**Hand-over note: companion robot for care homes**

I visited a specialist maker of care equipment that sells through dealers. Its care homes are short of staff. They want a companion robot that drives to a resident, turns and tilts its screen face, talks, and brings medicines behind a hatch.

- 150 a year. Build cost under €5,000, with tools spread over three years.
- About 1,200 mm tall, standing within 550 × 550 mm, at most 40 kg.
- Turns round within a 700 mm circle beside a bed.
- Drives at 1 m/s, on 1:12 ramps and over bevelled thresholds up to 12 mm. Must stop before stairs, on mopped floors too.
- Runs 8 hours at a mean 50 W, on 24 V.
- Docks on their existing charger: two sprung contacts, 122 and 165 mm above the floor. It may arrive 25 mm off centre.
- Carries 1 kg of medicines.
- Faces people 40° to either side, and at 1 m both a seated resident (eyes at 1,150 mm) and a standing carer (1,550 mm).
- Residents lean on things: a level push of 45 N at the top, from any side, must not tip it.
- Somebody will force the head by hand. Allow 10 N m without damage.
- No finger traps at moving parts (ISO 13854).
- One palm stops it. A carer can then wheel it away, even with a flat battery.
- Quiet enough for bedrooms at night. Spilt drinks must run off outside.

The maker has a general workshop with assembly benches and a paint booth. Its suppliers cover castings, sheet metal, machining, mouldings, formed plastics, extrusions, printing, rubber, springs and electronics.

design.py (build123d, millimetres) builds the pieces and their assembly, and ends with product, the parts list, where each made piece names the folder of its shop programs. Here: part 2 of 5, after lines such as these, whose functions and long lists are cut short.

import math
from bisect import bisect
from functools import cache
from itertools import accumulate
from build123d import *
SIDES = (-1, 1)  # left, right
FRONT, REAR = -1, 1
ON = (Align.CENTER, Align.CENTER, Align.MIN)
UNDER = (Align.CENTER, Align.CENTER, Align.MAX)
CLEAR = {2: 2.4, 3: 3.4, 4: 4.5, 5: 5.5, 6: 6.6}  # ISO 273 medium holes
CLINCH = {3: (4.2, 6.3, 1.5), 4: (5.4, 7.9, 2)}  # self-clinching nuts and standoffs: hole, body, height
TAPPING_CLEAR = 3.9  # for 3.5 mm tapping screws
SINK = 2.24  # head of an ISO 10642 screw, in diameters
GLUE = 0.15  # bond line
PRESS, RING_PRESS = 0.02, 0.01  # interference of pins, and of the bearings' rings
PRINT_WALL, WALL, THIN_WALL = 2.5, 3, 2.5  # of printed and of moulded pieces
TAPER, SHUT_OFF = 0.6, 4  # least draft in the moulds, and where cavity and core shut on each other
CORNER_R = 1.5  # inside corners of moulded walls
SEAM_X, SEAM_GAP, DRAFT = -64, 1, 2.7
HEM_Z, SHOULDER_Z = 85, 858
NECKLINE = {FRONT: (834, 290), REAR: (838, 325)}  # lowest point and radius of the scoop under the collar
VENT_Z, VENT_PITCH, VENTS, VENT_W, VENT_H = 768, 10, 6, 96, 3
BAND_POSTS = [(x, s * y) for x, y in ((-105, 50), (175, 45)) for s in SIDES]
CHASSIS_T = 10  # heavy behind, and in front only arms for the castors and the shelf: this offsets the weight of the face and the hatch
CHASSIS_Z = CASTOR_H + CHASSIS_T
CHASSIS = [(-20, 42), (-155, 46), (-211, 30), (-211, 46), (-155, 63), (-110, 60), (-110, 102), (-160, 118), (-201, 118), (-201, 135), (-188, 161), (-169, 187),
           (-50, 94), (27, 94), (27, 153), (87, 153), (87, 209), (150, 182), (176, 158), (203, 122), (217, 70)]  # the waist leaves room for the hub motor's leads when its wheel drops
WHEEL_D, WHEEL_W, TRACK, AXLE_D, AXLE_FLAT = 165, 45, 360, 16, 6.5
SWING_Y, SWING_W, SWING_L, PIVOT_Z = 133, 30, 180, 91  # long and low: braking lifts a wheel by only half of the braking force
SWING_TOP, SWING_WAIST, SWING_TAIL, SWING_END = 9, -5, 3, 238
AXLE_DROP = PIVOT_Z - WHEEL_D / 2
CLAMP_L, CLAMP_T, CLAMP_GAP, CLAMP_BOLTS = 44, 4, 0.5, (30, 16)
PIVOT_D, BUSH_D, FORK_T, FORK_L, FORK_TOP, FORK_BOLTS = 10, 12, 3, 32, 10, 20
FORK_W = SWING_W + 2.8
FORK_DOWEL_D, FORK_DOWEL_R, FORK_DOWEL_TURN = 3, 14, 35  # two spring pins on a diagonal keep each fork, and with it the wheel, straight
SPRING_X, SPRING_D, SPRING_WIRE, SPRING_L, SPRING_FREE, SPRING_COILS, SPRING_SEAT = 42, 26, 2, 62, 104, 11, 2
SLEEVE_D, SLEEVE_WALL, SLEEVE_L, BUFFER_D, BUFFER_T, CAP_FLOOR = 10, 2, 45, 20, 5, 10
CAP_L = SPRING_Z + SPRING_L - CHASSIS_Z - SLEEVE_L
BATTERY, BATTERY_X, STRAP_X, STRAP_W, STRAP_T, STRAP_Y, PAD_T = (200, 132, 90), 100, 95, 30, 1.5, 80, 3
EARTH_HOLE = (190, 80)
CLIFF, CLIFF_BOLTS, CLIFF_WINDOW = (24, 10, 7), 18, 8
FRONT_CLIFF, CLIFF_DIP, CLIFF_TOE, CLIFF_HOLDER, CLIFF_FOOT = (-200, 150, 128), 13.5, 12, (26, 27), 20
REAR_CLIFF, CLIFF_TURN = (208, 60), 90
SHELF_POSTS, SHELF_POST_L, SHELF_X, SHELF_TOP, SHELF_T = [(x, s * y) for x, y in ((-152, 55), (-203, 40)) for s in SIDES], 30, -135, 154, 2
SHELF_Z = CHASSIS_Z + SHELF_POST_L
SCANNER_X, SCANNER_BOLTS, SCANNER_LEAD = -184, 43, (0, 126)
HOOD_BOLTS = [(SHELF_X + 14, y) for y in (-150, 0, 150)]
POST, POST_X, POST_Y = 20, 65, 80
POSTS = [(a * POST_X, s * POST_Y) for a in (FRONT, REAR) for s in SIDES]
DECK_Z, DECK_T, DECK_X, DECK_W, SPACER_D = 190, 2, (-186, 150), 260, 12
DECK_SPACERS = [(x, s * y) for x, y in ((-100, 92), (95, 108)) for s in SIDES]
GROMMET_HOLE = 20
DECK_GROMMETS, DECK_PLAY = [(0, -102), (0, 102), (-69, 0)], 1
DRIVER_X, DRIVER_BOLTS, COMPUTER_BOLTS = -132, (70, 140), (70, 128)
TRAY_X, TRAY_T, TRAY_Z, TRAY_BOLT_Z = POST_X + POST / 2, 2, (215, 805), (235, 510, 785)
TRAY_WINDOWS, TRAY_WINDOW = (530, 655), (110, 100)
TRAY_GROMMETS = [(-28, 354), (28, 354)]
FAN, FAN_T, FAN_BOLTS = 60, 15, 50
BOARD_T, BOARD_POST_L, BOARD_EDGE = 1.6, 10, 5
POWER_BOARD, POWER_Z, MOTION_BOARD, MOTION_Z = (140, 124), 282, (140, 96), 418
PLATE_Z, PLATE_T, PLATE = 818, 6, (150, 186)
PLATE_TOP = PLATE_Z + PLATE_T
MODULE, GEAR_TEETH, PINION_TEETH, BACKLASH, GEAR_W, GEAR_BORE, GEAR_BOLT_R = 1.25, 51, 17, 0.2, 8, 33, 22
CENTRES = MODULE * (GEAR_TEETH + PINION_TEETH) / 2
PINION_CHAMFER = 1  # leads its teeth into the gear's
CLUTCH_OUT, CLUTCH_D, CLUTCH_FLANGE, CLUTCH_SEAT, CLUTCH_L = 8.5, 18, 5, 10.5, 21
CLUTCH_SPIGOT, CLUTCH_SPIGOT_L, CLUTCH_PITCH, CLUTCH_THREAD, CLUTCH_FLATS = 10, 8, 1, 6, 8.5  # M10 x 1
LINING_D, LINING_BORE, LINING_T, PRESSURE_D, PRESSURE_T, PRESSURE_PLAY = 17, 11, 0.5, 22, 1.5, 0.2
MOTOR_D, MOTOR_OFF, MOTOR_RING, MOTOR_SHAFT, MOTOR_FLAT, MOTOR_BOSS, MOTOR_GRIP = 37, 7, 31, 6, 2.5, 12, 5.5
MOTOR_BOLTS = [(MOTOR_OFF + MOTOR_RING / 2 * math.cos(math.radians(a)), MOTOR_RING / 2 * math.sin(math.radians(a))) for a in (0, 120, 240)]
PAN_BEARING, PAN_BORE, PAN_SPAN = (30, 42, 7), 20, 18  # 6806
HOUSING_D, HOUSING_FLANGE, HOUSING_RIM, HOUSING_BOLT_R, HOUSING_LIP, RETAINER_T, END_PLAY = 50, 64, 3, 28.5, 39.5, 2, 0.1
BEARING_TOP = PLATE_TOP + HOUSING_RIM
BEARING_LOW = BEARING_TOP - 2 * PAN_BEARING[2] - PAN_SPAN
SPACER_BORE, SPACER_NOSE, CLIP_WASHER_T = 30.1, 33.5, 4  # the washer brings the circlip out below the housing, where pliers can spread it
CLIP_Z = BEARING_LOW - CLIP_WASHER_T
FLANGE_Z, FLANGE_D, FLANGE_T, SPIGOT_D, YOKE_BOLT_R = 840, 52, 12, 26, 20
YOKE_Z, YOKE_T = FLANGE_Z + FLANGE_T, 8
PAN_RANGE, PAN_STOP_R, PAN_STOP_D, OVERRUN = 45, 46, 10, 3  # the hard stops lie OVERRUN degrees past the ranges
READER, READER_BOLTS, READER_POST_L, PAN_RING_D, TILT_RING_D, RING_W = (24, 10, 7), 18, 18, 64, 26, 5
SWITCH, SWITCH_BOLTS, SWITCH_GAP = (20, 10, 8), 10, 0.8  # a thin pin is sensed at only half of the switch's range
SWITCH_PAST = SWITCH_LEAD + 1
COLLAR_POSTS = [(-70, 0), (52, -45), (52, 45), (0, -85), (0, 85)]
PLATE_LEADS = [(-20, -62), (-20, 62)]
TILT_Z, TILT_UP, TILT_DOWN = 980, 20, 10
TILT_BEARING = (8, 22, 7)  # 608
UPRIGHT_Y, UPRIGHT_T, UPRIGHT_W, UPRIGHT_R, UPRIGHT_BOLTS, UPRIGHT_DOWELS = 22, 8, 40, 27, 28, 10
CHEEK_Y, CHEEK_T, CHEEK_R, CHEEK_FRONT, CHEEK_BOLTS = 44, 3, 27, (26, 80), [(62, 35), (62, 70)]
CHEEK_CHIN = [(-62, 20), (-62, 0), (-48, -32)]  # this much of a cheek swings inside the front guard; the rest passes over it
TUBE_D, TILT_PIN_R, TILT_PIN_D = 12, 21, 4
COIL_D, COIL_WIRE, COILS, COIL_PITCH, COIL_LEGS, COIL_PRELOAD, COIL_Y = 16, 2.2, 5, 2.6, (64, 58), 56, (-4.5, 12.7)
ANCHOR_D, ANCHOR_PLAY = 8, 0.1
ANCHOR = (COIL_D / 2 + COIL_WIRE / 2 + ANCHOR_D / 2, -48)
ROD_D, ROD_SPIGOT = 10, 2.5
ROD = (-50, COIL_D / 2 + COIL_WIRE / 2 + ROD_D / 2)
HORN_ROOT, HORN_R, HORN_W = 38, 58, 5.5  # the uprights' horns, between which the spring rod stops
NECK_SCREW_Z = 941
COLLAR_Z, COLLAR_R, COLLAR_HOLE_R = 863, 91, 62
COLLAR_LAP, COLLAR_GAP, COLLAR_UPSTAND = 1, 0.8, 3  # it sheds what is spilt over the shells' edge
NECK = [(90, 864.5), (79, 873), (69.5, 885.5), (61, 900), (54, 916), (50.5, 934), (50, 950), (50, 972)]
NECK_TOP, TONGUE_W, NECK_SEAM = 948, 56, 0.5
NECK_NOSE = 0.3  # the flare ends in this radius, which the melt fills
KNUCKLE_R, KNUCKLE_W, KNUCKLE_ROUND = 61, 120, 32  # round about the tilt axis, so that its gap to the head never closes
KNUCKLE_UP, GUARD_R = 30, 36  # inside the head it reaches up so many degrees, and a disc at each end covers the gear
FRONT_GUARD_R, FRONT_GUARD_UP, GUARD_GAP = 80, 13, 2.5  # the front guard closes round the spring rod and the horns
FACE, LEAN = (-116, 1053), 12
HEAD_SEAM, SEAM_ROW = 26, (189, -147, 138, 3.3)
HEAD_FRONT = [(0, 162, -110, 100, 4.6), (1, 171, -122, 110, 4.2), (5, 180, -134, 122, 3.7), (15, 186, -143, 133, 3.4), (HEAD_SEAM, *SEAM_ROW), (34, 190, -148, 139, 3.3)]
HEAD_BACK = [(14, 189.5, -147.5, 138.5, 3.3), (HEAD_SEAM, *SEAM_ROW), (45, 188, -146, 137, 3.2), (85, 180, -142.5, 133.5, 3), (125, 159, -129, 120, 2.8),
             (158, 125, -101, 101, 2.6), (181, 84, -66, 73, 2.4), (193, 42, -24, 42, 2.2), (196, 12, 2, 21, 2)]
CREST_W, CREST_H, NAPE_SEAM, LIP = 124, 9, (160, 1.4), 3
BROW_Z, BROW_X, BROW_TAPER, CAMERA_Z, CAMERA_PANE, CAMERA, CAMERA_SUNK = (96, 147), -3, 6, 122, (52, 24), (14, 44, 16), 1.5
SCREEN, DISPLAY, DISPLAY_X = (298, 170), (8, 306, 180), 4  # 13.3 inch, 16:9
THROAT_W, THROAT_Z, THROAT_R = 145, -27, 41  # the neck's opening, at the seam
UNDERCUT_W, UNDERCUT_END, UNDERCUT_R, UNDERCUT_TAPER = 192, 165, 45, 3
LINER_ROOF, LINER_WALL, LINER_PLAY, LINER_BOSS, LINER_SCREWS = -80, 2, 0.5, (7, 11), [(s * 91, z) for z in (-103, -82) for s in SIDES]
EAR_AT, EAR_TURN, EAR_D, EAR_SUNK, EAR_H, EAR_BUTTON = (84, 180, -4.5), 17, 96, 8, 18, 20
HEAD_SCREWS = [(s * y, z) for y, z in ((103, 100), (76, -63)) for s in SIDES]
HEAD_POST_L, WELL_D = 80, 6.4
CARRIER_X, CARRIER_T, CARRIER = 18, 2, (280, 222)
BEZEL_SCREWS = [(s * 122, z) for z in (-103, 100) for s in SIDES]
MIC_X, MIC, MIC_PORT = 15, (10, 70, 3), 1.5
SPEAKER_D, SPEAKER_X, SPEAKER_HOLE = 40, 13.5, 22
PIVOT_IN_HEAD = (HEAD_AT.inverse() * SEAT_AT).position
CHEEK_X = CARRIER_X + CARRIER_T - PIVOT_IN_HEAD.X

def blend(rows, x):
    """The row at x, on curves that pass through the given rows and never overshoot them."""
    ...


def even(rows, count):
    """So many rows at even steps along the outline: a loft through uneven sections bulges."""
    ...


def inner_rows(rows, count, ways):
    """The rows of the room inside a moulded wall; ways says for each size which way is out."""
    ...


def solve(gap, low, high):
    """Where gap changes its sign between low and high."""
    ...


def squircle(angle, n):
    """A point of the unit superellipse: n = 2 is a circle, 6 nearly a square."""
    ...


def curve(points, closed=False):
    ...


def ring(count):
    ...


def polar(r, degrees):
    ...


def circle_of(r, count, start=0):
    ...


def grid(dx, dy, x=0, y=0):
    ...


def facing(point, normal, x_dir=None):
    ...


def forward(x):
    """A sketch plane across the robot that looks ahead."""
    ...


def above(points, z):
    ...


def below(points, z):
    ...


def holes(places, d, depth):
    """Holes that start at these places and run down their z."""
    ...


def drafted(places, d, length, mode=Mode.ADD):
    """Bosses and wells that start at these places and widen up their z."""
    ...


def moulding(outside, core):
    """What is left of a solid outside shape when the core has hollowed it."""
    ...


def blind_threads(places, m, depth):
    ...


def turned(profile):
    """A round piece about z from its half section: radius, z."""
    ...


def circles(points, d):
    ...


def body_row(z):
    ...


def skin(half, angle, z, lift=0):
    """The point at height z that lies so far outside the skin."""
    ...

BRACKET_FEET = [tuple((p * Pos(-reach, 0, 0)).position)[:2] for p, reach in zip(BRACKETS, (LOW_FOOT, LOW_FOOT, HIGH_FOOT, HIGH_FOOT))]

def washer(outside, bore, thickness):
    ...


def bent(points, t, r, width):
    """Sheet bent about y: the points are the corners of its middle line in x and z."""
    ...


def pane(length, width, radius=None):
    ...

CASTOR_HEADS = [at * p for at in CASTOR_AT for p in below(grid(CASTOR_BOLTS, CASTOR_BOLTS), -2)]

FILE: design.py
WHEELS = [facing((0, s * TRACK / 2, WHEEL_D / 2), (0, s, 0), (0, 0, -1)) for s in SIDES]
FORK_HOLES = [(-SWING_L + a * FORK_BOLTS / 2, s * SWING_Y) for s in SIDES for a in SIDES]
FORK_DOWELS = circle_of(FORK_DOWEL_R, 2, FORK_DOWEL_TURN)
CHASSIS_DOWELS = [(x - SWING_L, y + s * SWING_Y) for s in SIDES for x, y in FORK_DOWELS]
SPRINGS = [(SPRING_X, s * SWING_Y) for s in SIDES]
STRAP_HOLES = [(STRAP_X, s * STRAP_Y) for s in SIDES]
REAR_CLIFF_AT = [(REAR_CLIFF[0], s * REAR_CLIFF[1]) for s in SIDES]
REAR_CLIFFS = [Pos(*p, CHASSIS_Z) * Rot(0, 0, -s * CLIFF_TURN) for p, s in zip(REAR_CLIFF_AT, SIDES)]  # a sensor looks down its z
CLIFF_HOLES = [tuple((p * Pos(s * CLIFF_BOLTS / 2, 0, 0)).position)[:2] for p in REAR_CLIFFS for s in SIDES]
CLIFF_HOLDERS = [Pos(FRONT_CLIFF[0], s * FRONT_CLIFF[1], SHELF_Z + SHELF_T) * Rot(0, 0, -s * CLIFF_TOE) for s in SIDES]
CLIFF_AIM = Pos(0, 0, FRONT_CLIFF[2] - SHELF_Z - SHELF_T) * Rot(0, 90 - CLIFF_DIP, 0) * Rot(0, 0, 90)
CLIFF_FEET = below([(CLIFF_FOOT, s * CLIFF_BOLTS / 2) for s in SIDES], 0)
FRONT_CLIFFS = [p * CLIFF_AIM for p in CLIFF_HOLDERS]
HOLDER_HEADS = [p * foot * Pos(0, 0, SHELF_T) for p in CLIFF_HOLDERS for foot in CLIFF_FEET]
CHASSIS_THREADS = {5: FORK_HOLES + SPRINGS + BRACKET_FEET[:2],
                   4: [tuple(p.position)[:2] for p in CASTOR_HEADS] + STRAP_HOLES + SHELF_POSTS + BAND_POSTS + [EARTH_HOLE], 3: CLIFF_HOLES}
STRAP_TOP = BATTERY[2] + PAD_T - 1 + STRAP_T
CLAMP_Z = -AXLE_DROP - AXLE_FLAT


def make_chassis_plate():
    with BuildPart() as plate:
        with BuildSketch() as flat:
            Polygon(*CHASSIS[::-1], *[(x, -y) for x, y in CHASSIS], align=None)
            fillet(flat.vertices(), 5)
            for m, points in CHASSIS_THREADS.items():
                circles(points, m)
            circles(POSTS + DECK_SPACERS, CLEAR[5])
            circles(REAR_CLIFF_AT, CLIFF_WINDOW)
            circles(CHASSIS_DOWELS, FORK_DOWEL_D)
        extrude(amount=CHASSIS_T)
    return plate.part


FORK_EYE = facing((0, FORK_W / 2 + FORK_T, 0), (0, 1, 0))


def make_pivot_fork():
    """About its pin; the bend runs along x."""
    foot, wall = CHASSIS_Z - PIVOT_Z + FORK_T / 2, (FORK_W + FORK_T) / 2
    with BuildPart() as fork:
        add(bent([(-wall, FORK_TOP), (-wall, foot), (wall, foot), (wall, FORK_TOP)], FORK_T, FORK_T, FORK_L), rotation=(0, 0, 90))
        chamfer(fork.edges().filter_by(Axis.Y).group_by(Axis.Z)[-1], 9)
        holes([FORK_EYE], PIVOT_D, FORK_W + 2 * FORK_T)
        holes(above([(a * FORK_BOLTS / 2, 0) for a in SIDES], foot + FORK_T), CLEAR[5], 2 * FORK_T)
        holes(above(FORK_DOWELS, foot + FORK_T), FORK_DOWEL_D, 2 * FORK_T)
    return fork.part


def swing_arm_outline():
    belly, near, far = CLAMP_Z + CLAMP_GAP, SWING_L - CLAMP_L / 2, SWING_L + CLAMP_L / 2
    with BuildSketch() as outline:
        Polygon((0, -SWING_TOP), (near - 8, SWING_WAIST), (near, belly), (far, belly), (far, SWING_TAIL), (SWING_END, SWING_TAIL), (SWING_END, SWING_TOP),
                (0, SWING_TOP), align=None)
        fillet([v for v in outline.vertices() if (v.X, v.Y) in ((near - 8, SWING_WAIST), (far, SWING_TAIL))], 7)
        Circle(SWING_TOP)
        with Locations((SWING_L, -AXLE_DROP - 10)):
            SlotCenterToCenter(20, AXLE_D, rotation=90, mode=Mode.SUBTRACT)
    return outline.sketch


BUSH_BORE, SEAT, SEAT_D, SEAT_HOLE = facing((0, SWING_W / 2, 0), (0, 1, 0)), Pos(SWING_L + SPRING_X, 0, SWING_TOP), SPRING_D + 1, SLEEVE_D + 5
CLAMP_SCREWS, CLAMP_THREAD = below(grid(*CLAMP_BOLTS, SWING_L), CLAMP_Z + CLAMP_GAP), 10


def make_swing_arm():
    with BuildPart() as arm:
        extrude(Plane.XZ * swing_arm_outline(), SWING_W / 2, both=True)
        holes([BUSH_BORE], BUSH_D, SWING_W)
        holes([SEAT], SEAT_HOLE, SWING_TOP - SWING_TAIL)
        holes([SEAT], SEAT_D, SPRING_SEAT)
        blind_threads(CLAMP_SCREWS, 5, CLAMP_THREAD)
    return arm.part


def make_axle_clamp():
    with BuildPart() as clamp:
        with BuildSketch():
            RectangleRounded(CLAMP_L, SWING_W, 3)
            circles(grid(*CLAMP_BOLTS), CLEAR[5])
        extrude(amount=-CLAMP_T)
    return clamp.part


PIN_GRIP = FORK_W + 2 * FORK_T + 0.4
PIN_GROOVE = (8, 1.05)  # for a DIN 6799 clip


def make_pivot_pin():
    r, end = PIVOT_D / 2 - 0.02, -PIN_GRIP - 4
    with BuildPart() as pin:
        add(turned([(0, end), (r - 0.6, end), (r, end + 0.6), (r, 0), (7, 0), (7, 2), (6.5, 2.5), (0, 2.5)]))
        add(Pos(0, 0, -PIN_GRIP - PIN_GROOVE[1]) * washer(PIVOT_D + 2, *PIN_GROOVE), mode=Mode.SUBTRACT)
    return pin.part


def make_spring_sleeve():
    return washer(SLEEVE_D, SLEEVE_D - 2 * SLEEVE_WALL, SLEEVE_L)


def make_spring_cap():
    """Its head holds the spring down, its nose carries the upper buffer."""
    r, head = BUFFER_D / 2, SPRING_D / 2 + 1
    return turned([(CLEAR[5] / 2, 0), (r - 1, 0), (r, 1), (r, CAP_L), (head, CAP_L), (head, CAP_L + 3.5), (head - 0.5, CAP_L + 4), (5, CAP_L + 4), (5, CAP_FLOOR),
                   (CLEAR[5] / 2, CAP_FLOOR)])


def make_wheel_spring():
    return washer(SPRING_D, SPRING_D - 2 * SPRING_WIRE, SPRING_L)


def make_buffer():
    return washer(BUFFER_D, SLEEVE_D + 0.5, BUFFER_T)


def make_battery_tray():
    end, t = BATTERY[0] / 2 + 2.5, STRAP_T
    with BuildPart() as tray:
        add(bent([(BATTERY_X - end, 15), (BATTERY_X - end, t / 2), (BATTERY_X + end, t / 2), (BATTERY_X + end, 15)], t, t, 70))
        with BuildSketch():
            with Locations((STRAP_X, 0)):
                RectangleRounded(STRAP_W, 2 * STRAP_Y + 16, 4)
            circles(STRAP_HOLES, CLEAR[4])
        extrude(amount=t)
    return tray.part


def make_battery_strap():
    side, top, t = BATTERY[1] / 2 + 1.5, STRAP_TOP - STRAP_T / 2, STRAP_T
    half = [(STRAP_Y + 8, t / 2), (side, t / 2), (side, top)]
    with BuildPart() as strap:
        add(bent(half + [(-y, z) for y, z in half[::-1]], t, t, STRAP_W), rotation=(0, 0, 90))
        holes([Pos(0, y, t) for _, y in STRAP_HOLES], CLEAR[4], t)
    return strap.part


def foam_pad(length, width, thickness):
    with BuildPart() as pad:
        with BuildSketch():
            RectangleRounded(length, width, 3)
        extrude(amount=-thickness)
    return pad.part


def make_battery_pad():
    return foam_pad(STRAP_W - 2, BATTERY[1] - 12, PAD_T)


def scanner_bay(back):
    """The plan of the dark bay behind the scanner's slit."""
    corner = solve(lambda a: skin(FRONT, a, SHELF_Z, -7).X - (SHELF_X - 6), 0, 1.5)
    rim = [tuple(skin(FRONT, corner + (math.pi - 2 * corner) * k / 6, SHELF_Z, -7))[:2] for k in range(7)]
    with BuildSketch() as plan:
        with BuildLine():
            for k in (0, 2, 4):
                ThreePointArc(*rim[k:k + 3])
            Polyline(rim[-1], (back, rim[-1][1]), (back, rim[0][1]), rim[0])
        make_face()
    return plan.sketch


SCANNER_HOLES = grid(SCANNER_BOLTS, SCANNER_BOLTS, SCANNER_X)
SHELF_BACK = SHELF_X + 22


def make_scanner_shelf():
    floor, top = SHELF_Z + SHELF_T / 2, SHELF_TOP - SHELF_T / 2
    with BuildPart() as shelf:
        add(bent([(-240, floor), (SHELF_X, floor), (SHELF_X, top), (SHELF_BACK + 5, top)], SHELF_T, SHELF_T, 480))
        extrude(scanner_bay(SHELF_BACK), 200, dir=(0, 0, 1), mode=Mode.INTERSECT)
        holes(below(SHELF_POSTS, SHELF_Z), CLEAR[4], SHELF_T)
        holes(below(SCANNER_HOLES, SHELF_Z) + HOLDER_HEADS, CLEAR[3], SHELF_T)
        holes(above(HOOD_BOLTS, SHELF_TOP), CLINCH[3][0], SHELF_T)
        holes([facing((SHELF_X + SHELF_T, *SCANNER_LEAD), (1, 0, 0))], GROMMET_HOLE, 2 * SHELF_T)
    return shelf.part


def make_scanner_hood():
    with BuildPart() as hood:
        extrude(scanner_bay(SHELF_BACK), SHELF_T, dir=(0, 0, 1))
        holes(above(HOOD_BOLTS, SHELF_T), CLEAR[3], SHELF_T)
    return hood.part


def make_cliff_holder():
    """Aims a front cliff sensor, and keeps it under the scanner's beam."""
    length, height = CLIFF_HOLDER
    seat = CLIFF_AIM * Pos(0, 0, CLIFF[2])
    with BuildPart() as holder:
        Box(length, CLIFF[0] + 2, height, align=(Align.MIN, Align.CENTER, Align.MIN))
        fillet(holder.edges().filter_by(Axis.Z).group_by(Axis.X)[-1], 2)
        split(bisect_by=Plane(seat))
        holes([p * Rot(180, 0, 0) for p in pair(seat, CLIFF_BOLTS)] + CLIFF_FEET, 2.2, 9)
    return holder.part


# Frame and boards

POST_L, POST_BORE, POST_LIP, POST_THREAD, ROD_THREAD = PLATE_Z - CHASSIS_Z, 4.2, 1.8, 15, 12
POST_ENDS = [Pos(0, 0, POST_L), Rot(180, 0, 0)]
DRIVER_HOLES, COMPUTER_HOLES = grid(*DRIVER_BOLTS, DRIVER_X), grid(*COMPUTER_BOLTS)
TRAY_AT = facing((TRAY_X, 0, 0), (1, 0, 0), (0, 1, 0))
TRAY_HOLES = [(s * POST_Y, z) for z in TRAY_BOLT_Z for s in SIDES]
FAN_HOLES = grid(FAN_BOLTS, FAN_BOLTS, 0, VENT_Z)


def board_holes(size, z=0):
    return [(a * (size[0] / 2 - BOARD_EDGE), z + b * (size[1] / 2 - BOARD_EDGE)) for a in (-1, 0, 1) for b in SIDES]


BOARD_HOLES = board_holes(POWER_BOARD, POWER_Z) + board_holes(MOTION_BOARD, MOTION_Z)


def post_section():
    """A 20 x 20 framing section with four 6 mm slots."""
    groove = [(POST / 2 + 1, 3.1), (POST / 2 - POST_LIP, 3.1), (POST / 2 - POST_LIP, 5.5), (6.6, 5.5), (3.9, 2.8)]
    with BuildSketch() as section:
        RectangleRounded(POST, POST, 1)
        with PolarLocations(0, 4):
            Polygon(*groove, *[(x, -y) for x, y in groove[::-1]], align=None, mode=Mode.SUBTRACT)
        Circle(POST_BORE / 2, mode=Mode.SUBTRACT)
    return section.sketch


def make_frame_post():
    with BuildPart() as post:
        extrude(post_section(), POST_L)
        holes(POST_ENDS, 5, POST_THREAD)
    return post.part


def tapped_rod(d, length, m):
    with BuildPart() as rod:
        Cylinder(d / 2, length, align=ON)
        chamfer(rod.edges().filter_by(GeomType.CIRCLE), 0.5)
        blind_threads(above([(0, 0)], length) + below([(0, 0)], 0), m, ROD_THREAD)
    return rod.part


def make_deck_spacer():
    return tapped_rod(SPACER_D, DECK_Z - CHASSIS_Z, 5)


def make_deck():
    with BuildPart() as deck:
        with BuildSketch():
            with Locations((sum(DECK_X) / 2, 0)):
                RectangleRounded(DECK_X[1] - DECK_X[0], DECK_W, 25)
            with Locations(*POSTS):
                Rectangle(POST + 2 * DECK_PLAY, POST + 2 * DECK_PLAY, mode=Mode.SUBTRACT)
            circles(DECK_SPACERS, CLEAR[5])
            circles(DECK_GROMMETS, GROMMET_HOLE)
            circles(STRAP_HOLES, 9)  # key holes over the battery strap's screws
            circles(DRIVER_HOLES + COMPUTER_HOLES, CLINCH[4][0])
        extrude(amount=DECK_T)
    return deck.part


def make_board_tray():
    with BuildPart() as tray:
        with BuildSketch():
            with Locations((0, sum(TRAY_Z) / 2)):
                RectangleRounded(2 * POST_Y + POST, TRAY_Z[1] - TRAY_Z[0], 6)
            with Locations(*[(0, z) for z in TRAY_WINDOWS]):
                RectangleRounded(*TRAY_WINDOW, 15, mode=Mode.SUBTRACT)
            circles(TRAY_HOLES, CLEAR[4])
            circles(TRAY_GROMMETS, GROMMET_HOLE)
            circles(BOARD_HOLES, CLINCH[3][0])
            circles(FAN_HOLES, CLINCH[4][0])
            circles([(0, VENT_Z)], FAN - 3)
        extrude(amount=TRAY_T)
    return tray.part


def bare_board(size):
    with BuildPart() as board:
        with BuildSketch():
            RectangleRounded(*size, 3)
            circles(board_holes(size), 3.2)
        extrude(amount=BOARD_T)
    return board.part


def make_power_board():
    return bare_board(POWER_BOARD)


def make_motion_board():
    return bare_board(MOTION_BOARD)


# Pan joint

PAN_MOTOR_AT = Pos(CENTRES, 0, PLATE_Z)
PAN_MOTOR_HOLES = [(CENTRES + x, y) for x, y in MOTOR_BOLTS]
HOUSING_HOLES = circle_of(HOUSING_BOLT_R, 4, 45)
YOKE_HOLES = circle_of(YOKE_BOLT_R, 2, 30) + circle_of(YOKE_BOLT_R, 2, -30)  # a driver reaches them past the tilt springs
GEAR_HOLES = circle_of(GEAR_BOLT_R, 4)
PAN_SWITCHES = [Rot(0, 0, 180 + s * (PAN_RANGE + SWITCH_PAST)) * Pos(PAN_STOP_R + PAN_STOP_D / 2 + SWITCH_GAP + SWITCH[0] / 2, 0, PLATE_TOP) for s in SIDES]
PAN_READER_AT = Pos(0, PAN_RING_D / 2 + 0.5 + READER[1] / 2, PLATE_TOP + READER_POST_L)
UPRIGHT_HOLES, DOWEL_HOLES = (grid(pitch, 2 * UPRIGHT_Y + UPRIGHT_T) for pitch in (UPRIGHT_BOLTS, UPRIGHT_DOWELS))


def pair(place, pitch, z=0):
    return [place * Pos(s * pitch / 2, 0, z) for s in SIDES]


def pin_slot(radius, start, sweep, d):
    """The arc in which a pin runs."""
    with BuildSketch() as slot:
        SlotArc(Edge.make_circle(radius, start_angle=start, end_angle=start + sweep), d + 1)
    return slot.sketch


def pan_slot():
    return pin_slot(PAN_STOP_R, 180 - PAN_RANGE - OVERRUN, 2 * (PAN_RANGE + OVERRUN), PAN_STOP_D)


PLATE_THREADS = above(HOUSING_HOLES, PLATE_TOP) + pair(PAN_READER_AT, READER_BOLTS, -READER_POST_L) + [p for at in PAN_SWITCHES for p in pair(at, SWITCH_BOLTS)]


def make_neck_plate():
    with BuildPart() as plate:
        with BuildSketch(Plane.XY.offset(PLATE_Z)):
            RectangleRounded(*PLATE, 10)
            Circle(HOUSING_D / 2, mode=Mode.SUBTRACT)
            add(pan_slot(), mode=Mode.SUBTRACT)
            circles([(CENTRES, 0)], MOTOR_BOSS + 0.1)
            circles(PAN_MOTOR_HOLES, CLEAR[3])
            circles(POSTS, CLEAR[5])
            circles(COLLAR_POSTS, TAPPING_CLEAR)
            circles(PLATE_LEADS, 14)
            circles(BRACKET_FEET[2:], 5)
        extrude(amount=PLATE_T)
        holes(above(PAN_MOTOR_HOLES, PLATE_TOP), 6, PLATE_T - MOTOR_GRIP)
        holes(PLATE_THREADS, 3, PLATE_T)
    return plate.part

def make_pan_housing():
    seat, body, rim, top, low = PAN_BEARING[1] / 2, HOUSING_D / 2 - 0.02, HOUSING_FLANGE / 2, BEARING_TOP + END_PLAY, BEARING_LOW - 3
    with BuildPart() as housing:
        add(turned([(HOUSING_LIP / 2, low), (body - 0.6, low), (body, low + 0.6), (body, PLATE_TOP), (rim, PLATE_TOP), (rim, top), (seat + 0.4, top), (seat, top - 0.4),
                    (seat, BEARING_LOW), (HOUSING_LIP / 2, BEARING_LOW)]))
        holes(above(HOUSING_HOLES, top), CLEAR[3], top - PLATE_TOP)
    return housing.part


def make_bearing_spacer():
    r, bore = PAN_BEARING[1] / 2 - 0.05, HOUSING_LIP / 2 - 0.5
    return turned([(bore, 0), (r - 0.3, 0), (r, 0.3), (r, PAN_SPAN - 0.3), (r - 0.3, PAN_SPAN), (bore, PAN_SPAN)])


def make_inner_spacer():
    """Carries the press from one inner ring to the other; its belt keeps it in the middle until the shaft is in."""
    bore, nose, belt = SPACER_BORE / 2, SPACER_NOSE / 2, HOUSING_LIP / 2 - 1
    return turned([(bore, 0), (nose, 0), (nose, 2), (belt, 4), (belt, PAN_SPAN - 4), (nose, PAN_SPAN - 2), (nose, PAN_SPAN), (bore + 0.3, PAN_SPAN), (bore, PAN_SPAN - 0.3)])


def make_circlip_washer():
    return washer(SPACER_NOSE, SPACER_BORE, CLIP_WASHER_T)


def make_bearing_retainer():
    with BuildPart() as retainer:
        add(washer(HOUSING_FLANGE + 1, HOUSING_LIP, RETAINER_T))
        holes(above(HOUSING_HOLES, RETAINER_T), CLEAR[3], RETAINER_T)
    return retainer.part


PAN_GROOVE = (28.6, 1.6)  # for a DIN 471 circlip


def make_pan_shaft():
    r, bore, pilot, spigot, low, top = (PAN_BEARING[0] + RING_PRESS) / 2, PAN_BORE / 2, GEAR_BORE / 2 - 0.02, SPIGOT_D / 2 - 0.02, CLIP_Z - 5, YOKE_Z + 3
    with BuildPart() as shaft:
        add(turned([(bore + 1, low), (r - 0.6, low), (r, low + 0.6), (r, BEARING_TOP), (pilot - 0.3, BEARING_TOP), (pilot, BEARING_TOP + 0.3), (pilot, FLANGE_Z),
                    (FLANGE_D / 2, FLANGE_Z), (FLANGE_D / 2, YOKE_Z - 0.5), (FLANGE_D / 2 - 0.5, YOKE_Z), (spigot, YOKE_Z), (spigot, top - 0.5), (spigot - 0.5, top),
                    (bore + 1, top), (bore, top - 1), (bore, low + 1)]))
        add(Pos(0, 0, CLIP_Z - PAN_GROOVE[1]) * washer(2 * r + 2, *PAN_GROOVE), mode=Mode.SUBTRACT)
        holes(above(YOKE_HOLES, YOKE_Z), 4, FLANGE_T)
        holes(above(GEAR_HOLES, YOKE_Z), 3, FLANGE_T)
    return shaft.part


def involute_wheel(teeth):
    """20 degree involute teeth, the first on +x."""
    pitch = MODULE * teeth / 2
    base, root, tip = pitch * math.cos(math.radians(20)), pitch - 1.25 * MODULE, pitch + MODULE
    roll = lambda r: math.degrees(math.tan(a := math.acos(min(base / r, 1))) - a)
    half = lambda r: math.degrees((math.pi * MODULE - BACKLASH) / 4 / pitch) + roll(pitch) - roll(r)
    foot = max(base, root)
    with BuildSketch() as wheel:
        with BuildLine():
            for k in range(teeth):
                at = 360 * k / teeth
                for side in SIDES:
                    ThreePointArc(*[polar(r, at + side * half(r)) for r in (foot, pitch, tip)])
                    if foot > root:
                        Line(polar(root, at + side * half(foot)), polar(foot, at + side * half(foot)))
                ThreePointArc(*[polar(tip, at + side * half(tip)) for side in (-1, 0, 1)])
                ThreePointArc(polar(root, at + half(foot)), polar(root, at + 180 / teeth), polar(root, at + 360 / teeth - half(foot)))
        make_face()
    return wheel.sketch


def make_neck_gear():
    with BuildPart() as gear:
        extrude(involute_wheel(GEAR_TEETH), GEAR_W, dir=(0, 0, 1))
        Hole(GEAR_BORE / 2)
        holes(above(GEAR_HOLES, GEAR_W), CLEAR[3], GEAR_W)
    return gear.part


def pinion_blank():
    with BuildPart() as blank:
        Cylinder(MODULE * (PINION_TEETH + 2) / 2, GEAR_W, align=ON)
        chamfer(blank.faces().filter_by(Plane.XY).edges(), PINION_CHAMFER)
        Hole(CLUTCH_SEAT / 2)
    return blank.part


def make_pinion():
    """It has no key: the clutch drives it by its two faces."""
    with BuildPart() as pinion:
        add(pinion_blank())
        extrude(involute_wheel(PINION_TEETH), GEAR_W, dir=(0, 0, 1), mode=Mode.INTERSECT)
    return pinion.part


SET_SCREW_AT = facing((CLUTCH_D / 2, 0, CLUTCH_FLANGE / 2), (1, 0, 0))


def make_clutch_hub():
    """Its set screw bears on the flat of the motor's shaft; two flats on its threaded end drive the pressure washer."""
    bore, flange, seat, r, shoulder = MOTOR_SHAFT / 2, CLUTCH_D / 2, CLUTCH_SEAT / 2 - 0.02, CLUTCH_SPIGOT / 2, CLUTCH_L - CLUTCH_SPIGOT_L
    with BuildPart() as hub:
        add(turned([(bore, 0), (flange, 0), (flange, CLUTCH_FLANGE), (seat, CLUTCH_FLANGE), (seat, shoulder - 0.5), (r, shoulder),
                    (r, CLUTCH_L - 0.7), (r - 0.7, CLUTCH_L), (bore, CLUTCH_L)]))
        with Locations((0, 0, CLUTCH_L)), PolarLocations(CLUTCH_FLATS / 2, 2, 90):
            Box(r, CLUTCH_SPIGOT, CLUTCH_SPIGOT_L, align=(Align.MIN, Align.CENTER, Align.MAX), mode=Mode.SUBTRACT)
        holes([SET_SCREW_AT], 3, flange)
    return hub.part


def make_clutch_lining():
    return washer(LINING_D, LINING_BORE, LINING_T)


def make_pressure_washer():
    """Keyed on the hub's flats, so that a slipping pinion can't turn the spring or the nut."""
    with BuildSketch() as hole:
        Circle((CLUTCH_SPIGOT + PRESSURE_PLAY) / 2)
        Rectangle(PRESSURE_D, CLUTCH_FLATS + PRESSURE_PLAY, mode=Mode.INTERSECT)
    with BuildPart() as plate:
        Cylinder(PRESSURE_D / 2, PRESSURE_T, align=ON)
        extrude(hole.sketch, PRESSURE_T, mode=Mode.SUBTRACT)
    return plate.part


# Yoke and tilt joint

def yoke_base_outline():
    x, y, nose = UPRIGHT_W / 2 + 3, UPRIGHT_Y + UPRIGHT_T + 2, PAN_STOP_R + PAN_STOP_D + 1
    with BuildSketch() as outline:
        Polygon((x, -y), (x, y), (-x, y), (-nose, PAN_STOP_D), (-nose, -PAN_STOP_D), (-x, -y), align=None)
        fillet(outline.vertices(), 3)
    return outline.sketch


def make_yoke_base():
    with BuildPart() as base:
        extrude(yoke_base_outline(), YOKE_T)
        Hole(SPIGOT_D / 2)
        holes(above(YOKE_HOLES, YOKE_T), CLEAR[4], YOKE_T)
        holes(above(DOWEL_HOLES, YOKE_T), 3 - PRESS, YOKE_T)
        holes(above([(-PAN_STOP_R, 0)], YOKE_T), PAN_STOP_D - PRESS, YOKE_T)
        with Locations(*below(UPRIGHT_HOLES, 0)):
            CounterSinkHole(CLEAR[4] / 2, SINK * 2, YOKE_T, 90)
    return base.part


UPRIGHT_FOOT = YOKE_Z + YOKE_T - TILT_Z
UPRIGHTS = [facing((0, s * UPRIGHT_Y, TILT_Z), (0, s, 0), (-s, 0, 0)) for s in SIDES]  # x across, y up, z outward
TILT_MOTOR_HOLES = [(-y, CENTRES + x) for x, y in MOTOR_BOLTS]
TILT_READER_AT = Pos(0, -TILT_RING_D / 2 - 0.5 - READER[1] / 2, 0) * Rot(0, 180, 0)


def horn(turn, way):
    """The corners of the horn that stops the spring rod at this tilt, from the axis out and back to its root."""
    along = Rot(0, 0, LEAN + math.degrees(math.atan2(ROD[1], -ROD[0])) + turn + way * OVERRUN)
    return [tuple((along * Pos(r, way * (ROD_D / 2 + w))).position)[:2] for r, w in ((0, HORN_W), (HORN_R, HORN_W), (HORN_R, 0), (HORN_ROOT, 0))]


def upright_outline(side):
    """The leg, a head round the bearing and two horns; on the right it reaches up round the motor."""
    half = MOTOR_D / 2 + 3.5
    top, corners = CENTRES + MOTOR_OFF + half, horn(-TILT_DOWN, -1) + horn(TILT_UP, 1)[::-1]
    if side > 0:
        corners[-1:] = [(half / 2, top), (-half, top), (-half, 0)]
    with BuildSketch() as outline:
        Rectangle(UPRIGHT_W, -UPRIGHT_FOOT, align=(Align.CENTER, Align.MAX))
        Circle(UPRIGHT_R)
        Polygon(*[(side * x, y) for x, y in corners[::side]], align=None)
        fillet([v for v in outline.vertices() if v.Y > -UPRIGHT_R and abs(v.Y) > 1 and abs(math.hypot(v.X, v.Y) - HORN_R) > 3], 7)
    return outline.sketch


FOOT_SCREWS, FOOT_DOWELS = ([facing((s * pitch / 2, UPRIGHT_FOOT, UPRIGHT_T / 2), (0, -1, 0)) for s in SIDES] for pitch in (UPRIGHT_BOLTS, UPRIGHT_DOWELS))
COVER_SCREWS = [facing((s * UPRIGHT_W / 2, NECK_SCREW_Z - TILT_Z, UPRIGHT_T / 2), (s, 0, 0)) for s in SIDES]
FOOT_THREAD, DOWEL_SLIP, DOWEL_DEEP, COVER_THREAD, TILT_LIP = 10, 3.03, 8, 7, 19


ANCHOR_HOLES, SWITCH_PIN_HOLE = {s: (-s * ANCHOR[0], ANCHOR[1]) for s in SIDES}, (-TILT_PIN_R, 0)


def upright(side):
    with BuildPart() as leg:
        extrude(upright_outline(side), UPRIGHT_T)
        holes([Rot(180, 0, 0)], TILT_BEARING[1] - RING_PRESS, TILT_BEARING[2])
        Hole(TILT_LIP / 2)
        holes(above([ANCHOR_HOLES[side]], UPRIGHT_T), CLEAR[4], UPRIGHT_T)
        blind_threads(FOOT_SCREWS, 4, FOOT_THREAD)
        holes(FOOT_DOWELS, DOWEL_SLIP, DOWEL_DEEP)
        holes(FOOT_DOWELS, 2.8, DOWEL_DEEP + 0.5)
        blind_threads(COVER_SCREWS, 3, COVER_THREAD)
        if side > 0:
            holes([Pos(0, CENTRES, UPRIGHT_T)], MOTOR_BOSS + 0.1, UPRIGHT_T)
            holes(above(TILT_MOTOR_HOLES, UPRIGHT_T), CLEAR[3], UPRIGHT_T)
            holes(above(TILT_MOTOR_HOLES, UPRIGHT_T), 6, UPRIGHT_T - MOTOR_GRIP)
            holes(pair(TILT_READER_AT, READER_BOLTS), 3, UPRIGHT_T)
        else:
            holes(above([SWITCH_PIN_HOLE], UPRIGHT_T), TILT_PIN_D - PRESS, UPRIGHT_T)
    return leg.part


def make_idle_upright():
    return upright(-1)


def make_drive_upright():
    return upright(1)


HUB_L = CHEEK_Y - UPRIGHT_Y - TILT_BEARING[2]
TUBE_L = 2 * UPRIGHT_Y
TILT_SHAFT_L = 2 * (CHEEK_Y + CHEEK_T) - 1
FELT_T = 7  # squeezed to 6, it brakes with about 0.35 N m


def make_tilt_hub():
    """Spaces a cheek from its bearing; one centres the gear, the other presses the friction washer."""
    r, bore, nose = GEAR_BORE / 2 - 0.02, TILT_BEARING[0] / 2, HUB_L - GEAR_W
    return turned([(bore, 0), (TUBE_D / 2, 0), (TUBE_D / 2, nose), (r - 0.4, nose), (r, nose + 0.4), (r, HUB_L - 0.4), (r - 0.4, HUB_L), (bore, HUB_L)])


def make_tilt_tube():
    return washer(TUBE_D, TILT_BEARING[0] + 0.2, TUBE_L)


def make_tilt_shaft():
    return tapped_rod(TILT_BEARING[0] - 0.02, TILT_SHAFT_L, 4)


def make_friction_washer():
    return washer(GEAR_BORE, TILT_BEARING[1] + 1, FELT_T)


def make_spring_rod():
    """Its spigots sit in the cheeks, and line one up with the other."""
    spigot, shoulder, end = TILT_BEARING[0] / 2 - 0.02, CHEEK_Y, CHEEK_Y + ROD_SPIGOT
    half = [(ROD_D / 2, shoulder), (spigot, shoulder), (spigot, end - 0.5), (spigot - 0.5, end), (0, end)]
    with BuildPart() as rod:
        add(turned([(r, -z) for r, z in half[::-1]] + half))
        blind_threads(above([(0, 0)], end) + below([(0, 0)], -end), 4, ROD_THREAD)
    return rod.part


ANCHOR_L = TUBE_L - ANCHOR_PLAY


def make_anchor_rod():
    """With the head's seat on its upper stop, it is laid behind the springs' hanging legs and pushed in between the uprights.
    That winds both by 33 degrees, with 20 N at most; a screw through each upright then holds it."""
    return tapped_rod(ANCHOR_D, ANCHOR_L, 4)


COIL_TURN = 360 * COILS + 90 - LEAN


def make_tilt_spring():
    """It lifts the face: one leg under the spring rod, the other against the anchor rod. The coil's axis is z, the anchored leg hangs toward -y."""
    r, rise = COIL_D / 2, COIL_PITCH * COIL_TURN / 360
    with BuildPart() as spring:
        with BuildLine() as wire:
            coil = Helix(COIL_PITCH, rise, r)
            start, end = (Vector((coil % t).X, (coil % t).Y).normalized() for t in (0, 1))
            Line(coil @ 0 - start * COIL_LEGS[0], coil @ 0 - start * 3)
            Spline(coil @ 0 - start * 3, coil @ 0, tangents=(start, coil % 0))
            Spline(coil @ 1, coil @ 1 + end * 3, tangents=(coil % 1, end))
            Line(coil @ 1 + end * 3, coil @ 1 + end * COIL_LEGS[1])
        with BuildSketch(Plane(coil @ 0 - start * COIL_LEGS[0], z_dir=start)):
            Circle(COIL_WIRE / 2)
        sweep(path=wire.wire())
    return spring.part


def across(x, y, z, side):
    """A place on the head seat whose z points to that side."""
    return facing((x, side * y, z), (0, side, 0), (1, 0, 0))


TILT_SWITCHES = [Rot(0, -LEAN - turn, 0) * Rot(0, 180, 0) * across(TILT_PIN_R + TILT_PIN_D / 2 + SWITCH_GAP + SWITCH[0] / 2, CHEEK_Y + CHEEK_T, 0, -1)
                 for turn in (-TILT_DOWN - SWITCH_PAST, TILT_UP + SWITCH_PAST)]
CHEEK_HEADS = [facing((CHEEK_X + CHEEK_T, s * y, z), (1, 0, 0)) for s in SIDES for y, z in CHEEK_BOLTS]


CHEEK_BORES = {s: [across(x, CHEEK_Y + CHEEK_T, z, s) for x, z in ((0, 0), ROD)] for s in SIDES}
CHEEK_THREADS = {-1: [p for at in TILT_SWITCHES for p in pair(at, SWITCH_BOLTS)], 1: [across(x, CHEEK_Y + CHEEK_T, z, 1) for x, z in GEAR_HOLES]}


def cheek(side):
    """One side of the head seat, about the tilt axis."""
    middle, flange = side * (CHEEK_Y + CHEEK_T / 2), CHEEK_X + CHEEK_T / 2
    with BuildPart() as sheet:
        add(bent([(CHEEK_R + 5, middle), (flange, middle), (flange, side * (CHEEK_BOLTS[0][0] + 8))], CHEEK_T, CHEEK_T, 200), rotation=(-90, 0, 0))
        with BuildSketch(Plane.XZ):
            Circle(CHEEK_R)
            Polygon(polar(CHEEK_R, 270), polar(CHEEK_R, 65), (CHEEK_X + 18, CHEEK_FRONT[1]), (CHEEK_X - 1, CHEEK_FRONT[1]), (CHEEK_X - 1, CHEEK_FRONT[0]),
                    (CHEEK_X + 18, CHEEK_FRONT[0]), *CHEEK_CHIN, align=None)
        extrude(amount=100, both=True, mode=Mode.INTERSECT)
        holes(CHEEK_BORES[side], TILT_BEARING[0], CHEEK_T)
        holes(CHEEK_HEADS[1 + side:3 + side], CLEAR[4], CHEEK_T)
        holes(CHEEK_THREADS[side], 3, CHEEK_T)
        if side < 0:
            slot = pin_slot(TILT_PIN_R, 180 + LEAN - TILT_DOWN - 2 * OVERRUN, TILT_UP + TILT_DOWN + 4 * OVERRUN, TILT_PIN_D)  # the switch pin never meets its ends
        else:
            slot = pin_slot(CENTRES, 90 + LEAN - TILT_DOWN - OVERRUN, TILT_UP + TILT_DOWN + 2 * OVERRUN, MODULE * (PINION_TEETH + 2))  # the clutch goes in and runs here
        extrude(Plane.XZ * slot, 60, both=True, mode=Mode.SUBTRACT)
    return sheet.part


def make_idle_cheek():
    return cheek(-1)


def make_drive_cheek():
    return cheek(1)


# Collar and neck

def collar_rim(bearing):
    """The top of the collar's edge, which laps over the shells' neckline, at this bearing from the back."""
    def point(half, z):
        ahead = lambda a: (lambda p: math.atan2(p.Y, p.X) - bearing)(skin(half, a, z, COLLAR_LAP))
        return skin(half, solve(ahead, -0.2, math.pi / 2 - 1e-6) if 0 < bearing < math.pi else math.pi / 2, z, COLLAR_LAP)
    half, z = (REAR if bearing < math.atan2(body_row(SHOULDER_Z)[2] + COLLAR_LAP, SEAM_X) else FRONT), SHOULDER_Z
    low, radius = NECKLINE[half]
    for _ in range(6):
        z = min(low + radius - math.sqrt(radius ** 2 - point(half, z).Y ** 2), SHOULDER_Z)
    return point(half, z) + Vector(0, 0, COLLAR_GAP + PRINT_WALL)


def make_collar():
    sections = []
    for k in range(37):
        bearing = math.pi * k / 36
        rim, way = collar_rim(bearing), Vector(math.cos(bearing), math.sin(bearing), 0)
        start = way * (COLLAR_R - 3) + Vector(0, 0, COLLAR_Z - 0.3)
        top = [start + (rim - start) * t - Vector(0, 0, (start.Z - rim.Z) * t * (1 - t) / 2) for t in (0, 0.25, 0.5, 0.75, 1)]
        under = [p - Vector(0, 0, PRINT_WALL) for p in top]
        sections.append(Wire([curve(top), Edge.make_line(top[-1], under[-1]), curve(under[::-1]), Edge.make_line(under[0], top[0])]))
    with BuildPart() as collar:
        add(Solid.make_loft(sections))
        mirror(about=Plane.XZ)
        add(Pos(0, 0, COLLAR_Z - 4) * washer(2 * COLLAR_R, 2 * COLLAR_HOLE_R, 4))
        add(Pos(0, 0, COLLAR_Z) * washer(2 * (COLLAR_HOLE_R + PRINT_WALL), 2 * COLLAR_HOLE_R, COLLAR_UPSTAND))
        with Locations(*above(COLLAR_POSTS, PLATE_TOP)):
            Cylinder(4.5, COLLAR_Z - 2 - PLATE_TOP, align=ON)
        holes(below(COLLAR_POSTS, PLATE_TOP), 2.7, 12)
    return collar.part


NECK_HEADS = [facing((UPRIGHT_W / 2 + 3, s * (UPRIGHT_Y + UPRIGHT_T / 2), NECK_SCREW_Z), (1, 0, 0)) for s in SIDES]


def neck_section(wall, past):
    outline = [(r - wall * math.hypot(1, (blend([p[::-1] for p in NECK], z + 1)[0] - r)), z) for r, z in NECK]
    low, top = NECK[0][1] - past, NECK[-1][1] + past
    with BuildSketch(Plane.XZ) as section:
        with BuildLine():
            Spline(*outline)
            Polyline(outline[-1], (outline[-1][0], top), (0, top), (0, low), (outline[0][0], low), outline[0])
        make_face()
    return section.sketch


def neck_body(wall, past):
    with BuildPart() as solid:
        revolve(neck_section(wall, past), axis=Axis.Z)
    return solid.part


@cache
def neck_outside():
    low, top = NECK[0][1], NECK[-1][1]
    half = [(2 * NECK[0][0], low), (2 * NECK[0][0], NECK_TOP), (TONGUE_W / 2, NECK_TOP), (TONGUE_W / 2, top)]
    with BuildPart() as cover:
        with BuildSketch(Plane.YZ.offset(-2)):
            Polygon(*half, *[(-y, z) for y, z in half[::-1]], align=None)
        extrude(amount=NECK[0][0] + 5, taper=TAPER)
        add(neck_body(0, 1), rotation=(0, 0, 180), mode=Mode.INTERSECT)
        fillet(cover.edges().sort_by(SortBy.LENGTH)[-1], NECK_NOSE)
        drafted(NECK_HEADS, WELL_D, 30, Mode.SUBTRACT)
    return cover.part


@cache
def neck_core():
    """With two screw bosses. Toward the seam the hollow runs out straight, at the angle at which the mould shuts."""
    ends = [Rot(0, 0, side * (90 - SHUT_OFF)) * neck_section(THIN_WALL, 40) for side in SIDES]
    with BuildPart() as core:
        revolve(ends[0], axis=Axis.Z, revolution_arc=180 - 2 * SHUT_OFF)
        for side, end in zip(SIDES, ends):
            extrude(end, 10, dir=(*polar(1, side * (180 - SHUT_OFF)), 0))
        drafted([p * Pos(0, 0, -WALL) for p in NECK_HEADS], WELL_D + 3.6, 40, Mode.SUBTRACT)
        with Locations(*[p * Pos(0, 0, 1) for p in NECK_HEADS]):
            Cylinder(CLEAR[3] / 2, WALL + 2, align=UNDER)
        with Locations(facing((NECK_SEAM / 2, 0, NECK_TOP), (1, 0, 0))):
            Box(400, 400, 100, align=UNDER)
    return core.part


def make_neck_cover():
    """The rear half; the front one is the same piece turned round."""
    return moulding(neck_outside(), neck_core())


KNUCKLE_AT = facing((0, 0, TILT_Z), (0, 1, 0), (-1, 0, 0))


def knuckle(wall, radius=KNUCKLE_R):
    with BuildPart() as barrel:
        with Locations(KNUCKLE_AT):
            Cylinder(radius - wall, KNUCKLE_W - 2 * wall)
        fillet(barrel.edges().filter_by(GeomType.CIRCLE), KNUCKLE_ROUND - wall)
    return barrel.part


def make_knuckle_guard():
    """Bonded on the rear neck cover; it fills the opening in the head and guards the tilt gears."""
    reach = KNUCKLE_R + 5
    with BuildPart() as guard:
        add(knuckle(0))
        with BuildSketch(Plane.XZ):
            Polygon((NECK_SEAM / 2, TILT_Z - reach), (reach, TILT_Z - reach), (reach, TILT_Z + reach * math.tan(math.radians(KNUCKLE_UP))), (NECK_SEAM / 2, TILT_Z), align=None)
            with Locations((0, TILT_Z)):
                Circle(GUARD_R)
        extrude(amount=reach, both=True, mode=Mode.INTERSECT)
        add(knuckle(PRINT_WALL), mode=Mode.SUBTRACT)
        with Locations(KNUCKLE_AT):
            Cylinder(GUARD_R + 0.5, KNUCKLE_W - 2 * PRINT_WALL + 0.2, mode=Mode.SUBTRACT)
        add(neck_body(-GLUE, 1), rotation=(0, 0, 180), mode=Mode.SUBTRACT)
        drafted(NECK_HEADS, WELL_D + 0.6, 40, Mode.SUBTRACT)
    return guard.part


def front_guard_body(wall):
    """A larger barrel, cut down below to the knuckle's section, so that the two guards meet flush."""
    with BuildPart() as barrel:
        with BuildSketch(Plane.YZ):
            with Locations((0, TILT_Z)):
                RectangleRounded(KNUCKLE_W - 2 * wall, 2 * (KNUCKLE_R - wall), KNUCKLE_ROUND - wall)
        extrude(amount=FRONT_GUARD_R + 5, both=True)
        add(knuckle(wall, FRONT_GUARD_R), mode=Mode.INTERSECT)
    return barrel.part


def make_front_guard():
    """Bonded on the front neck cover. With the throat liner it shuts the tilt drive off from below."""
    reach, seam = FRONT_GUARD_R + 5, -NECK_SEAM / 2
    with BuildPart() as guard:
        add(front_guard_body(0))
        with BuildSketch(Plane.XZ):
            Polygon((seam, TILT_Z), (-reach, TILT_Z + reach * math.tan(math.radians(FRONT_GUARD_UP))), (-reach, TILT_Z - reach), (seam, TILT_Z - reach), align=None)
            circles([(0, TILT_Z)], 2 * GUARD_R + 1)
        extrude(amount=reach, both=True, mode=Mode.INTERSECT)
        add(front_guard_body(PRINT_WALL), mode=Mode.SUBTRACT)
        add(neck_body(-GLUE, 1), mode=Mode.SUBTRACT)
        drafted([Rot(0, 0, 180) * p for p in NECK_HEADS], WELL_D + 0.6, FRONT_GUARD_R, Mode.SUBTRACT)
    return guard.part


# Head

HEAD_DEEP, OUTWARD = HEAD_BACK[-1][0], (1, -1, 1, 0)


def head_section(x, row, inset=0):
    half, low, top, n = row
    return Wire([curve([(x, (half - inset) * c, (low + top) / 2 + ((top - low) / 2 - inset) * s) for c, s in (squircle(a - math.pi / 2, n) for a in ring(40))], True)])


def head_body(rows):
    return Solid.make_loft([head_section(x, row) for x, *row in rows])


def head_reach(y, way):
    """From the middle of the head to its skin, in the plane at y."""
    def outside(r):
        x, z = HEAD_DEEP / 2 + r * way[0], r * way[1]
        half, low, top, n = blend(HEAD_BACK, min(max(x, HEAD_BACK[0][0]), HEAD_DEEP))
        return (abs(y) / half) ** n + abs((2 * z - low - top) / (top - low)) ** n - 1 + max(x - HEAD_DEEP, 0)
    return solve(outside, 0, 200)


def crest_body(inset):
    """The raised band from the brow to the nape; it narrows toward the back."""
    sections = []
    for k in range(22):
        bearing = 124 + inset / 3 - (178 - inset) * k / 21
        way, height = polar(1, bearing), CREST_H * min(1, 0.3 + (bearing + 48) / 60)
        half = CREST_W / 2 - inset - (HEAD_DEEP / 2 + head_reach(CREST_W / 2, way) * way[0] - HEAD_SEAM) * math.tan(math.radians(1))
        outline = [(half * c * (1 - 0.06 * s), (height - 13 + (13 - inset) * s) / (way[1] if bearing > 90 else 1)) for c, s in (squircle(a - math.pi / 2, 4) for a in ring(28))]
        sections.append(Wire([curve([(HEAD_DEEP / 2 + (r := head_reach(y, way) + h) * way[0], y, r * way[1]) for y, h in outline], True)]))
    return Solid.make_loft(sections)


def brow_body(wall):
    start = HEAD_SEAM + 2 * wall
    grow = 2 * (start - HEAD_SEAM) * math.tan(math.radians(BROW_TAPER)) - 2 * wall
    with BuildPart() as brow:
        with BuildSketch(forward(start)):
            with Locations((0, sum(BROW_Z) / 2)):
                RectangleRounded(CREST_W + grow, BROW_Z[1] - BROW_Z[0] + grow, 14 + grow / 2)
        extrude(amount=start - BROW_X - wall, taper=BROW_TAPER)
        fillet(brow.faces().sort_by(Axis.X)[0].edges(), 4 - wall)
    return brow.part


CAMERA_PANE_AT = facing((BROW_X + CAMERA_SUNK, 0, CAMERA_Z), (-1, 0, 0), (0, 1, 0))
BEZEL_HEADS = [facing((CARRIER_X + CARRIER_T, y, z), (1, 0, 0)) for y, z in BEZEL_SCREWS]
MIC_AT = Pos(HEAD_SEAM, 0, BROW_Z[1]) * Rot(0, -BROW_TAPER, 0) * Pos(MIC_X - HEAD_SEAM, 0, 0)  # on the brow's roof
MIC_PORTS = [MIC_AT * Pos(0, y, 0) for y in (-27, -9, 9, 27)]


@cache
def bezel_outside():
    with BuildPart() as bezel:
        add(head_body(even(HEAD_FRONT, 14)))
        add(brow_body(0))
        with BuildSketch(forward(DISPLAY_X + 1)):
            RectangleRounded(*SCREEN, 2)
        extrude(amount=DISPLAY_X + 2, taper=-3, mode=Mode.SUBTRACT)
        for depth, size in ((0, (CAMERA_PANE[0] + 0.5, CAMERA_PANE[1] + 0.5)), (WALL, (CAMERA[1] - 6, CAMERA[2] - 6))):
            with BuildSketch(Plane(CAMERA_PANE_AT).offset(-depth)):
                SlotOverall(*size)
            extrude(amount=5, mode=Mode.SUBTRACT)
    return bezel.part


@cache
def bezel_core():
    """The display's seat with its rib, four screw bosses, the hollow of the brow and the lip."""
    feet = [p * Pos(0, 0, -CARRIER_T) for p in BEZEL_HEADS]
    with BuildPart(mode=Mode.PRIVATE) as behind:
        with Locations(facing((HEAD_SEAM - SEAM_GAP / 2, 0, 0), (1, 0, 0))):
            Box(500, 500, 100, align=ON)
        extrude(Face(head_section(HEAD_SEAM - SEAM_GAP / 2, SEAM_ROW, WALL / 2 + 0.2)), LIP, dir=(1, 0, 0), mode=Mode.SUBTRACT)
    with BuildPart() as core:
        add(head_body(inner_rows(HEAD_FRONT, 14, OUTWARD)))
        with BuildSketch(forward(DISPLAY_X + 3)):
            RectangleRounded(DISPLAY[1] + 4, DISPLAY[2] + 4, 3)
        extrude(amount=6, taper=-2, mode=Mode.SUBTRACT)
        drafted([p * Rot(180, 0, 0) for p in feet], 6, CARRIER_X, Mode.SUBTRACT)
        with BuildSketch(Plane.YZ.offset(DISPLAY_X)):
            RectangleRounded(DISPLAY[1] + 0.8, DISPLAY[2] + 0.8, 1.4)
        extrude(amount=DISPLAY[0], taper=-2)
        drafted([p * Pos(0, 0, -11) for p in feet], 2.15, 12)
        add(brow_body(WALL))
        add(behind.part)
    return core.part


def make_face_bezel():
    with BuildPart() as bezel:
        add(moulding(bezel_outside(), bezel_core()))
        holes(MIC_PORTS, MIC_PORT, WALL + 1)
    return bezel.part


def make_camera_window():
    return pane(*CAMERA_PANE)


EARS = [facing((EAR_AT[0], s * EAR_AT[1], EAR_AT[2]), (polar(1, EAR_TURN)[1], s * polar(1, EAR_TURN)[0], 0), (0, 0, s)) * Pos(0, 0, -EAR_SUNK) for s in SIDES]
SPEAKER_HOLES = [p * Pos(0, 0, EAR_SUNK + 1) for p in EARS]
HEAD_HEADS = [facing((CARRIER_X + CARRIER_T + HEAD_POST_L + WALL, y, z), (1, 0, 0)) for y, z in HEAD_SCREWS]


@cache
def skull():
    return head_body(even(HEAD_BACK, 22))


@cache
def skull_outside():
    with BuildPart() as shell:
        add(skull())
        add(crest_body(0))
        fillet(shell.edges(Select.NEW).sort_by(SortBy.LENGTH)[-2:], CORNER_R)  # the crest's roots
        drafted(HEAD_HEADS, WELL_D, 100, Mode.SUBTRACT)
        with BuildSketch(Plane.YZ.offset(HEAD_DEEP - 26)):
            Rectangle(*NAPE_SEAM)
        extrude(amount=40, taper=-TAPER, mode=Mode.SUBTRACT)
    return shell.part


def undercut(inset, front, top):
    """The room for the neck under the head, so much smaller at its sides and back."""
    half = lambda x: UNDERCUT_W / 2 - inset - (x - HEAD_SEAM) * math.tan(math.radians(UNDERCUT_TAPER))
    end = UNDERCUT_END - inset
    with BuildPart() as room:
        with BuildSketch(Plane.XY.offset(top)) as plan:
            Polygon((front, -half(front)), (end, -half(end)), (end, half(end)), (front, half(front)), align=None)
            fillet(plan.vertices().group_by(Axis.X)[-1], UNDERCUT_R - inset)
        extrude(amount=-100)
    return room.part


@cache
def skull_core():
    """The hollow with its four screw bosses, the rebate for the bezel's lip, and the neck's opening."""
    with BuildPart(mode=Mode.PRIVATE) as rebate:
        extrude(Face(head_section(HEAD_SEAM, SEAM_ROW, WALL / 2)), LIP, dir=(1, 0, 0))
        fillet(rebate.faces().sort_by(Axis.X)[-1].edges(), CORNER_R / 2)
    with BuildPart() as core:
        add(head_body(inner_rows(HEAD_BACK, 22, OUTWARD)))
        drafted([p * Pos(0, 0, -WALL) for p in HEAD_HEADS], WELL_D + 3.6, 100, Mode.SUBTRACT)
        fillet(core.faces().filter_by(GeomType.CONE).edges().filter_by(GeomType.BSPLINE), CORNER_R / 2)  # the bosses' roots
        add(crest_body(WALL))
        with Locations(*[p * Pos(0, 0, 1) for p in HEAD_HEADS]):
            Cylinder(CLEAR[3] / 2, WALL + 2, align=UNDER)
        with BuildSketch(Plane.YZ.offset(HEAD_SEAM)):
            with Locations((0, THROAT_Z - 100)):
                RectangleRounded(THROAT_W, 200, THROAT_R)
        extrude(amount=HEAD_DEEP + 20, taper=SHUT_OFF)
        add(undercut(0, CARRIER_X, LINER_ROOF + LINER_WALL + LINER_PLAY))
        with Locations(facing((HEAD_SEAM + SEAM_GAP / 2, 0, 0), (1, 0, 0))):
            Box(500, 500, 100, align=UNDER)
        add(rebate.part)
    return core.part


def make_rear_head_shell():
    with BuildPart() as shell:
        add(moulding(skull_outside(), skull_core()))
        holes(SPEAKER_HOLES, SPEAKER_HOLE, WALL + 4)
    return shell.part

def make_throat_liner():
    """Screwed to the carrier, it lines the opening under the head. Its roof meets the guards squarely, at the same gap in every pose."""
    front, step, reach = CARRIER_X + CARRIER_T, HEAD_SEAM + LIP, 2 * FRONT_GUARD_R
    feet = [facing((front, y, z), (1, 0, 0)) for y, z in LINER_SCREWS]
    with BuildPart(mode=Mode.PRIVATE) as inside:  # ahead of the lip it lies in the bezel; behind it, flush with the shell
        add(skull())
        split(bisect_by=Plane.YZ.offset(step))
        extrude(Face(head_section(front - 1, blend(HEAD_FRONT, front), WALL + LINER_PLAY)), step - front + 2, dir=(1, 0, 0))
    with BuildPart() as liner:
        add(undercut(LINER_PLAY, front, LINER_ROOF + LINER_WALL))
        add(undercut(LINER_PLAY + LINER_WALL, front + LINER_WALL, LINER_ROOF), mode=Mode.SUBTRACT)
        add(inside.part, mode=Mode.INTERSECT)
        add(Pos(PIVOT_IN_HEAD - Vector(0, 0, TILT_Z)) * knuckle(-GUARD_GAP, FRONT_GUARD_R), mode=Mode.SUBTRACT)
        with Locations(PIVOT_IN_HEAD):
            Box(reach, KNUCKLE_W + 2 * GUARD_GAP, reach, align=(Align.MIN, Align.CENTER, Align.CENTER), mode=Mode.SUBTRACT)
        with Locations(*feet):
            Cylinder(LINER_BOSS[0] / 2, LINER_BOSS[1], align=ON)
        holes([p * Rot(180, 0, 0) for p in feet], 2.2, LINER_BOSS[1] - 2)
    return liner.part
